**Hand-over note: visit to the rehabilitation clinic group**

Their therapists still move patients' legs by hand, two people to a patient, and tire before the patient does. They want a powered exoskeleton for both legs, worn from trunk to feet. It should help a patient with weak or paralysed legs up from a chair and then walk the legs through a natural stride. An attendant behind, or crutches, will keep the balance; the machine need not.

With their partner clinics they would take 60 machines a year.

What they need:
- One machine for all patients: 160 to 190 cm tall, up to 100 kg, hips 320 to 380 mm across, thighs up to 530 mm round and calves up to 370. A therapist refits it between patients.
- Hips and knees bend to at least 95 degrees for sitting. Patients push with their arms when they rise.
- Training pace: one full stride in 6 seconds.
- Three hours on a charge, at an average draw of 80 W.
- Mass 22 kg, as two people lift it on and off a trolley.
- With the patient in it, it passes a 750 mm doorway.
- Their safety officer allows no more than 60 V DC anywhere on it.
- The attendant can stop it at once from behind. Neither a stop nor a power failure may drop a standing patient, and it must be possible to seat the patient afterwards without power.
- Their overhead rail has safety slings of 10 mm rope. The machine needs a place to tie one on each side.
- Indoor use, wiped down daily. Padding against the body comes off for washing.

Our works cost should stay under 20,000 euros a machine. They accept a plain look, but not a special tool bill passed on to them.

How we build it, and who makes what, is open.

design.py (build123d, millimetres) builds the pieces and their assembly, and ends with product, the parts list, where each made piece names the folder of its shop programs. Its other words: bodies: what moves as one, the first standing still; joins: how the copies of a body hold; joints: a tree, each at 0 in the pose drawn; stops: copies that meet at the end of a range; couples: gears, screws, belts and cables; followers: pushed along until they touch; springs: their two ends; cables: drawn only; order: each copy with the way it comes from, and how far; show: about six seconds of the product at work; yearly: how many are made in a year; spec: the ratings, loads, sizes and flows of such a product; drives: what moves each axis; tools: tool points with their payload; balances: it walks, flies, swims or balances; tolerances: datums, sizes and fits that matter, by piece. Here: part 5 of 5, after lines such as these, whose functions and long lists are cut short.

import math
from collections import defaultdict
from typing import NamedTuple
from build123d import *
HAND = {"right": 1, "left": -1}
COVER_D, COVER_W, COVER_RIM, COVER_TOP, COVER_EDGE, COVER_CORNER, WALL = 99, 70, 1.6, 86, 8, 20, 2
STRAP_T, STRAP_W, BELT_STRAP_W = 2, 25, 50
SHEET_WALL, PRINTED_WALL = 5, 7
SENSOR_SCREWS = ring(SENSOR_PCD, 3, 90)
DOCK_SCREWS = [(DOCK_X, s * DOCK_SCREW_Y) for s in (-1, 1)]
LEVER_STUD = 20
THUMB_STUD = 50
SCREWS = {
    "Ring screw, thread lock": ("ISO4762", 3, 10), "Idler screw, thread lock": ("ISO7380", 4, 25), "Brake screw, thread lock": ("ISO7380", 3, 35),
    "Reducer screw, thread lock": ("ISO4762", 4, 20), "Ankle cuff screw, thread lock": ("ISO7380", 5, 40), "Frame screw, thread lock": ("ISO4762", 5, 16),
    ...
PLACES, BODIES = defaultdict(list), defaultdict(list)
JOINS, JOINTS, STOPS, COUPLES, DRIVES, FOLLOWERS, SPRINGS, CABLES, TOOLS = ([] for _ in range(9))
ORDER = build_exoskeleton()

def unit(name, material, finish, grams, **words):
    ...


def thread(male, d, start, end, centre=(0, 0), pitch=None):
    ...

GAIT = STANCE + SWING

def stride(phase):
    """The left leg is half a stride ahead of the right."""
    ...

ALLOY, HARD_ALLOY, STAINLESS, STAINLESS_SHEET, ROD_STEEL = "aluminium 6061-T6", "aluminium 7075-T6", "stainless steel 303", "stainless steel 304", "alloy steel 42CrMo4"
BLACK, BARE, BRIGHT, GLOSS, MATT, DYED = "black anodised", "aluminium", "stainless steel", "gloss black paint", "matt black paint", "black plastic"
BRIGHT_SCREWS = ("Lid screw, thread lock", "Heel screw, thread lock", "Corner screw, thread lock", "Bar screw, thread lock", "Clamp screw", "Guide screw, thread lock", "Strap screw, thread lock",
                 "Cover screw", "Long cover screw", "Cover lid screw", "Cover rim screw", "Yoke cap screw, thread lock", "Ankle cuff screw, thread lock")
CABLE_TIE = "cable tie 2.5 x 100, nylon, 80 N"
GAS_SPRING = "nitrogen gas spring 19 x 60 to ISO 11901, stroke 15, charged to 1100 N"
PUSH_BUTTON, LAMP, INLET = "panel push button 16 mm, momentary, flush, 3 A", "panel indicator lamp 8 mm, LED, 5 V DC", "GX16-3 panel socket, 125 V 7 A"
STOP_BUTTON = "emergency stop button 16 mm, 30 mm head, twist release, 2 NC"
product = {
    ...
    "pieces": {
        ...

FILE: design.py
        "Gas spring rod": unit(GAS_SPRING, "alloy steel, nitrided", "bright steel", 15),
        "Nose roller": unit("cylindrical roller 8 x 12 to DIN 5402, hardened and ground", "bearing steel", "bright steel", 4.7),
        "Ankle encoder": unit("touchless Hall angle encoder 32 x 14, 3.3 V 15 mA, 12 bit", "pa6", "black plastic", 14,
                              threads=[thread(False, 3, 0, -7, p) for p in SENSOR_SCREWS]),
        "Sole sensor": unit("force-sensing resistor 18 mm with twin lead, 3.3 V, 450 N", "PET", "black plastic", 0.2),
        "Grommet": unit("sleeved rubber grommet, hole 12, cable 8", "rubber", "black rubber", 1),
        "Case grommet": unit("split sleeved rubber grommet, hole 20, cable 8", "rubber", "black rubber", 3.4),
        "Blind grommet": unit("blind rubber grommet, hole 12", "rubber", "black rubber", 1.4),
        "Cam lever": unit("quick-release cam lever M6 x 20, 4 kN", "stainless steel 304", "stainless steel", 28, threads=[thread(True, 6, 0, -LEVER_STUD)]),
        "Eye bush": unit("flanged bush 14 x 18 x 7.5, flange 24, stainless", "stainless steel 304", "stainless steel", 9),
        "Handle grip": unit("handle grip 32 x 128 for 22 mm tube", "rubber", "black rubber", 55),
        "Lever buckle": unit("lever buckle for 25 mm webbing", "pa6", "black plastic", 14),
        "Strap loop": unit("footman loop for 25 mm webbing, holes 38 apart", STAINLESS_SHEET, "blackened steel", 6),
        "Strap slider": unit("three-bar slider for 25 mm webbing", "acetal (POM)", DYED, 2),
        "Belt slider": unit("three-bar slider for 50 mm webbing", "acetal (POM)", DYED, 3.6),
        "Belt buckle": unit("heavy cam buckle for 50 mm webbing, 900 N", "acetal (POM)", DYED, 20),
        "Band ring": unit("square ring for 16 mm webbing", "acetal (POM)", DYED, 0.9),
        "Hook and loop patch": unit("self-adhesive hook and loop patch 20 x 12, both halves", "fabric", "black fabric", 0.2),
        "Vent membrane": unit("self-adhesive water-repellent vent membrane, cut to 62 x 60", "fabric", "black fabric", 0.7),
        "Cable tie": unit(CABLE_TIE, "pa66", DYED, 0.3, flexible=True),
        "Foot cable tie": unit(CABLE_TIE, "pa66", DYED, 0.3, flexible=True),
        "Cam buckle": unit("cam buckle for 50 mm webbing", "acetal (POM)", "black plastic", 20),
        "Battery pack": unit("lithium-ion battery pack 51.1 V 5.7 Ah, 20 A, with thermistor and a protection board that balances the cells and switches the charge", "lithium-ion cells", "blue plastic", 1500),
        "Battery connector": unit("blade connector for a slide-in pack, 5 poles, 60 V 30 A", "pa66 with brass blades", DYED, 18, threads=[thread(False, 4, 0, 8, (0, y)) for _, y in DOCK_SCREWS]),
        "Main switch": {"bought": "SWITCH rocker"},
        "Push button body": unit(PUSH_BUTTON, STAINLESS, BRIGHT, 13.7, threads=[thread(True, 16, -15, -0.5)]),
        "Push button cap": unit(PUSH_BUTTON, STAINLESS, BRIGHT, 2.3),
        "Push button nut": unit(PUSH_BUTTON, "brass C360", "nickel", 2.4, threads=[thread(False, 16, -WALL - 3, -WALL)]),
        "Ready lamp": unit(f"{LAMP}, green", "brass C360", "green plastic", 4.1, threads=[thread(True, 8, -18, -0.5, pitch=0.75)]),
        "Ready lamp nut": unit(f"{LAMP}, green", "brass C360", "nickel", 0.6, threads=[thread(False, 8, -WALL - 2, -WALL, pitch=0.75)]),
        "Warning lamp": unit(f"{LAMP}, red", "brass C360", "red plastic", 4.1, threads=[thread(True, 8, -18, -0.5, pitch=0.75)]),
        "Warning lamp nut": unit(f"{LAMP}, red", "brass C360", "nickel", 0.6, threads=[thread(False, 8, -WALL - 2, -WALL, pitch=0.75)]),
        "Charging socket": unit(INLET, "zinc", "nickel", 12, threads=[thread(True, 16, 0, 11.5 - WALL)]),
        "Charging socket nut": unit(INLET, "brass C360", "nickel", 1.4, threads=[thread(False, 16, -WALL - 2, -WALL)]),
        "Dust cap": unit("push-on rubber dust cap, 16 mm", "rubber", "black rubber", 1.2),
        "Emergency stop button body": unit(STOP_BUTTON, "pa6", "yellow plastic", 5, threads=[thread(True, 16, -9.5, -0.5)]),
        "Emergency stop button head": unit(STOP_BUTTON, "pa6", "red plastic", 6),
        "Emergency stop button nut": unit(STOP_BUTTON, "pa6", "grey plastic", 1.5, threads=[thread(False, 16, -WALL - 4, -WALL)]),
        "Emergency stop button contacts": unit(STOP_BUTTON, "pa6", "grey plastic", 5),
        "Thumb screw": unit("knurled knob 20 with a stud M5 x 50", "pa6 on a steel stud", DYED, 11, threads=[thread(True, 5, 0, -THUMB_STUD)]),
        "Clinch nut": {"bought": "CLINCH M5"},
        "Clinch nut M4": {"bought": "CLINCH M4"},
        "Clinch standoff": {"bought": "STANDOFF M3x10"},
        "Long clinch standoff": {"bought": "STANDOFF M3x25"},
        "Insert M4": {"bought": "INSERT M4x6"},
        "Insert M3": {"bought": "INSERT M3x4"},
        "Rivet": {"bought": f"RIVET 4x{SHEET_WALL + STRAP_T}"},
        "Long rivet": {"bought": f"RIVET 4x{PRINTED_WALL + STRAP_T}"},
        "Large washer": unit("large washer M5, 5.3 x 15 x 1.2, ISO 7093", STAINLESS_SHEET, BRIGHT, 1.5),
        "Ankle cuff nut": {"bought": "ISO4032 M5"},
        **{name: {"bought": f"{standard} M{d}x{length}", "finish": BRIGHT if name in BRIGHT_SCREWS else "blackened steel"} for name, (standard, d, length) in SCREWS.items()},
    },
    "bodies": dict(BODIES),
    "joins": JOINS,
    "joints": JOINTS,
    "stops": STOPS,
    "couples": COUPLES,
    "followers": FOLLOWERS,
    "springs": SPRINGS,
    "drives": DRIVES,  # a hip lifts the wearer's straight leg with 88 N m, over rated and so for seconds only
    # Rails
    #   VM 51 V, 20 A: the pack, by its blade connector and an XT30 plug, a blade fuse, and the stop's transistor switch, whose output the main board watches;
    #     a 10 A fuse for each leg, on two poles of its bus cable
    #   VL 51 V, 2 A: fuse and main switch; one pole of the bus cables; stays on at a stop
    #   VG 12 V, 0.5 A: converter on the power board; one pole of the bus cables; the only supply of gate drivers and brake switches
    #   5 V, 0.5 A: converter on the power board, for the main board (3.3 V there), lamps and sounder
    #   3.3 V, 2 A: from VL by two converters on each drive board, for controller and sensors
    #   charge 58.8 V, 2 A: from an outside charger through the capped socket, a fuse and a diode; the drives stay off while it is plugged in.
    #     The pack's own board balances its 14 cell pairs, and breaks the charge when one is full, hot or cold
    # Loads and inputs
    #   4 motors, 5.5 A rated and 15.4 A peak: the bridge of their joint's drive board, by the motor lead and an MR30 plug (15 A, 30 peak);
    #     at peak torque a bridge draws 2.7 A from VM standing and 4.7 A at 30 degrees a second, and it is limited to 5 A
    #   Hall sensors and thermistor of each motor: by the Hall lead
    #   4 brakes, 24 V 9 W: the brake switch of their joint's drive board, pulsed from VM, by the brake lead; they close without power, and open by hand
    #   without VG each drive board shorts its motor's windings, so that released joints yield slowly
    #   8 encoders, for joint and motor: on the drive boards, over their magnets
    #   2 ankle encoders and 8 sole sensors: inputs of the knee's drive board, by their leads, the foot board and the foot cable
    #   tilt sensor, radio, sounder, step and pause buttons, 2 lamps: the main board, which reaches the drives by CAN through link and bus cables
    #   the pack's thermistor and low-cell alert: through the power board and the link cable to the main board
    #   stop button: one contact opens VM's switch, and the other breaks VG
    "cables": CABLES,
    "order": ORDER,
    "tools": TOOLS,
    "balances": True,  # it walks, but an attendant or crutches keep its balance
    "show": [{"move": stride(len(GAIT) // 2 + phase), "seconds": 0.5} for phase in range(len(GAIT))],
    "tolerances": {"together": [[f"Heel bracket {side}", "Ankle housing"] for side in HAND]},
    "spec": {"grams": 22000, "volts": 51, "watts": 80, "run_hours": 3},
}
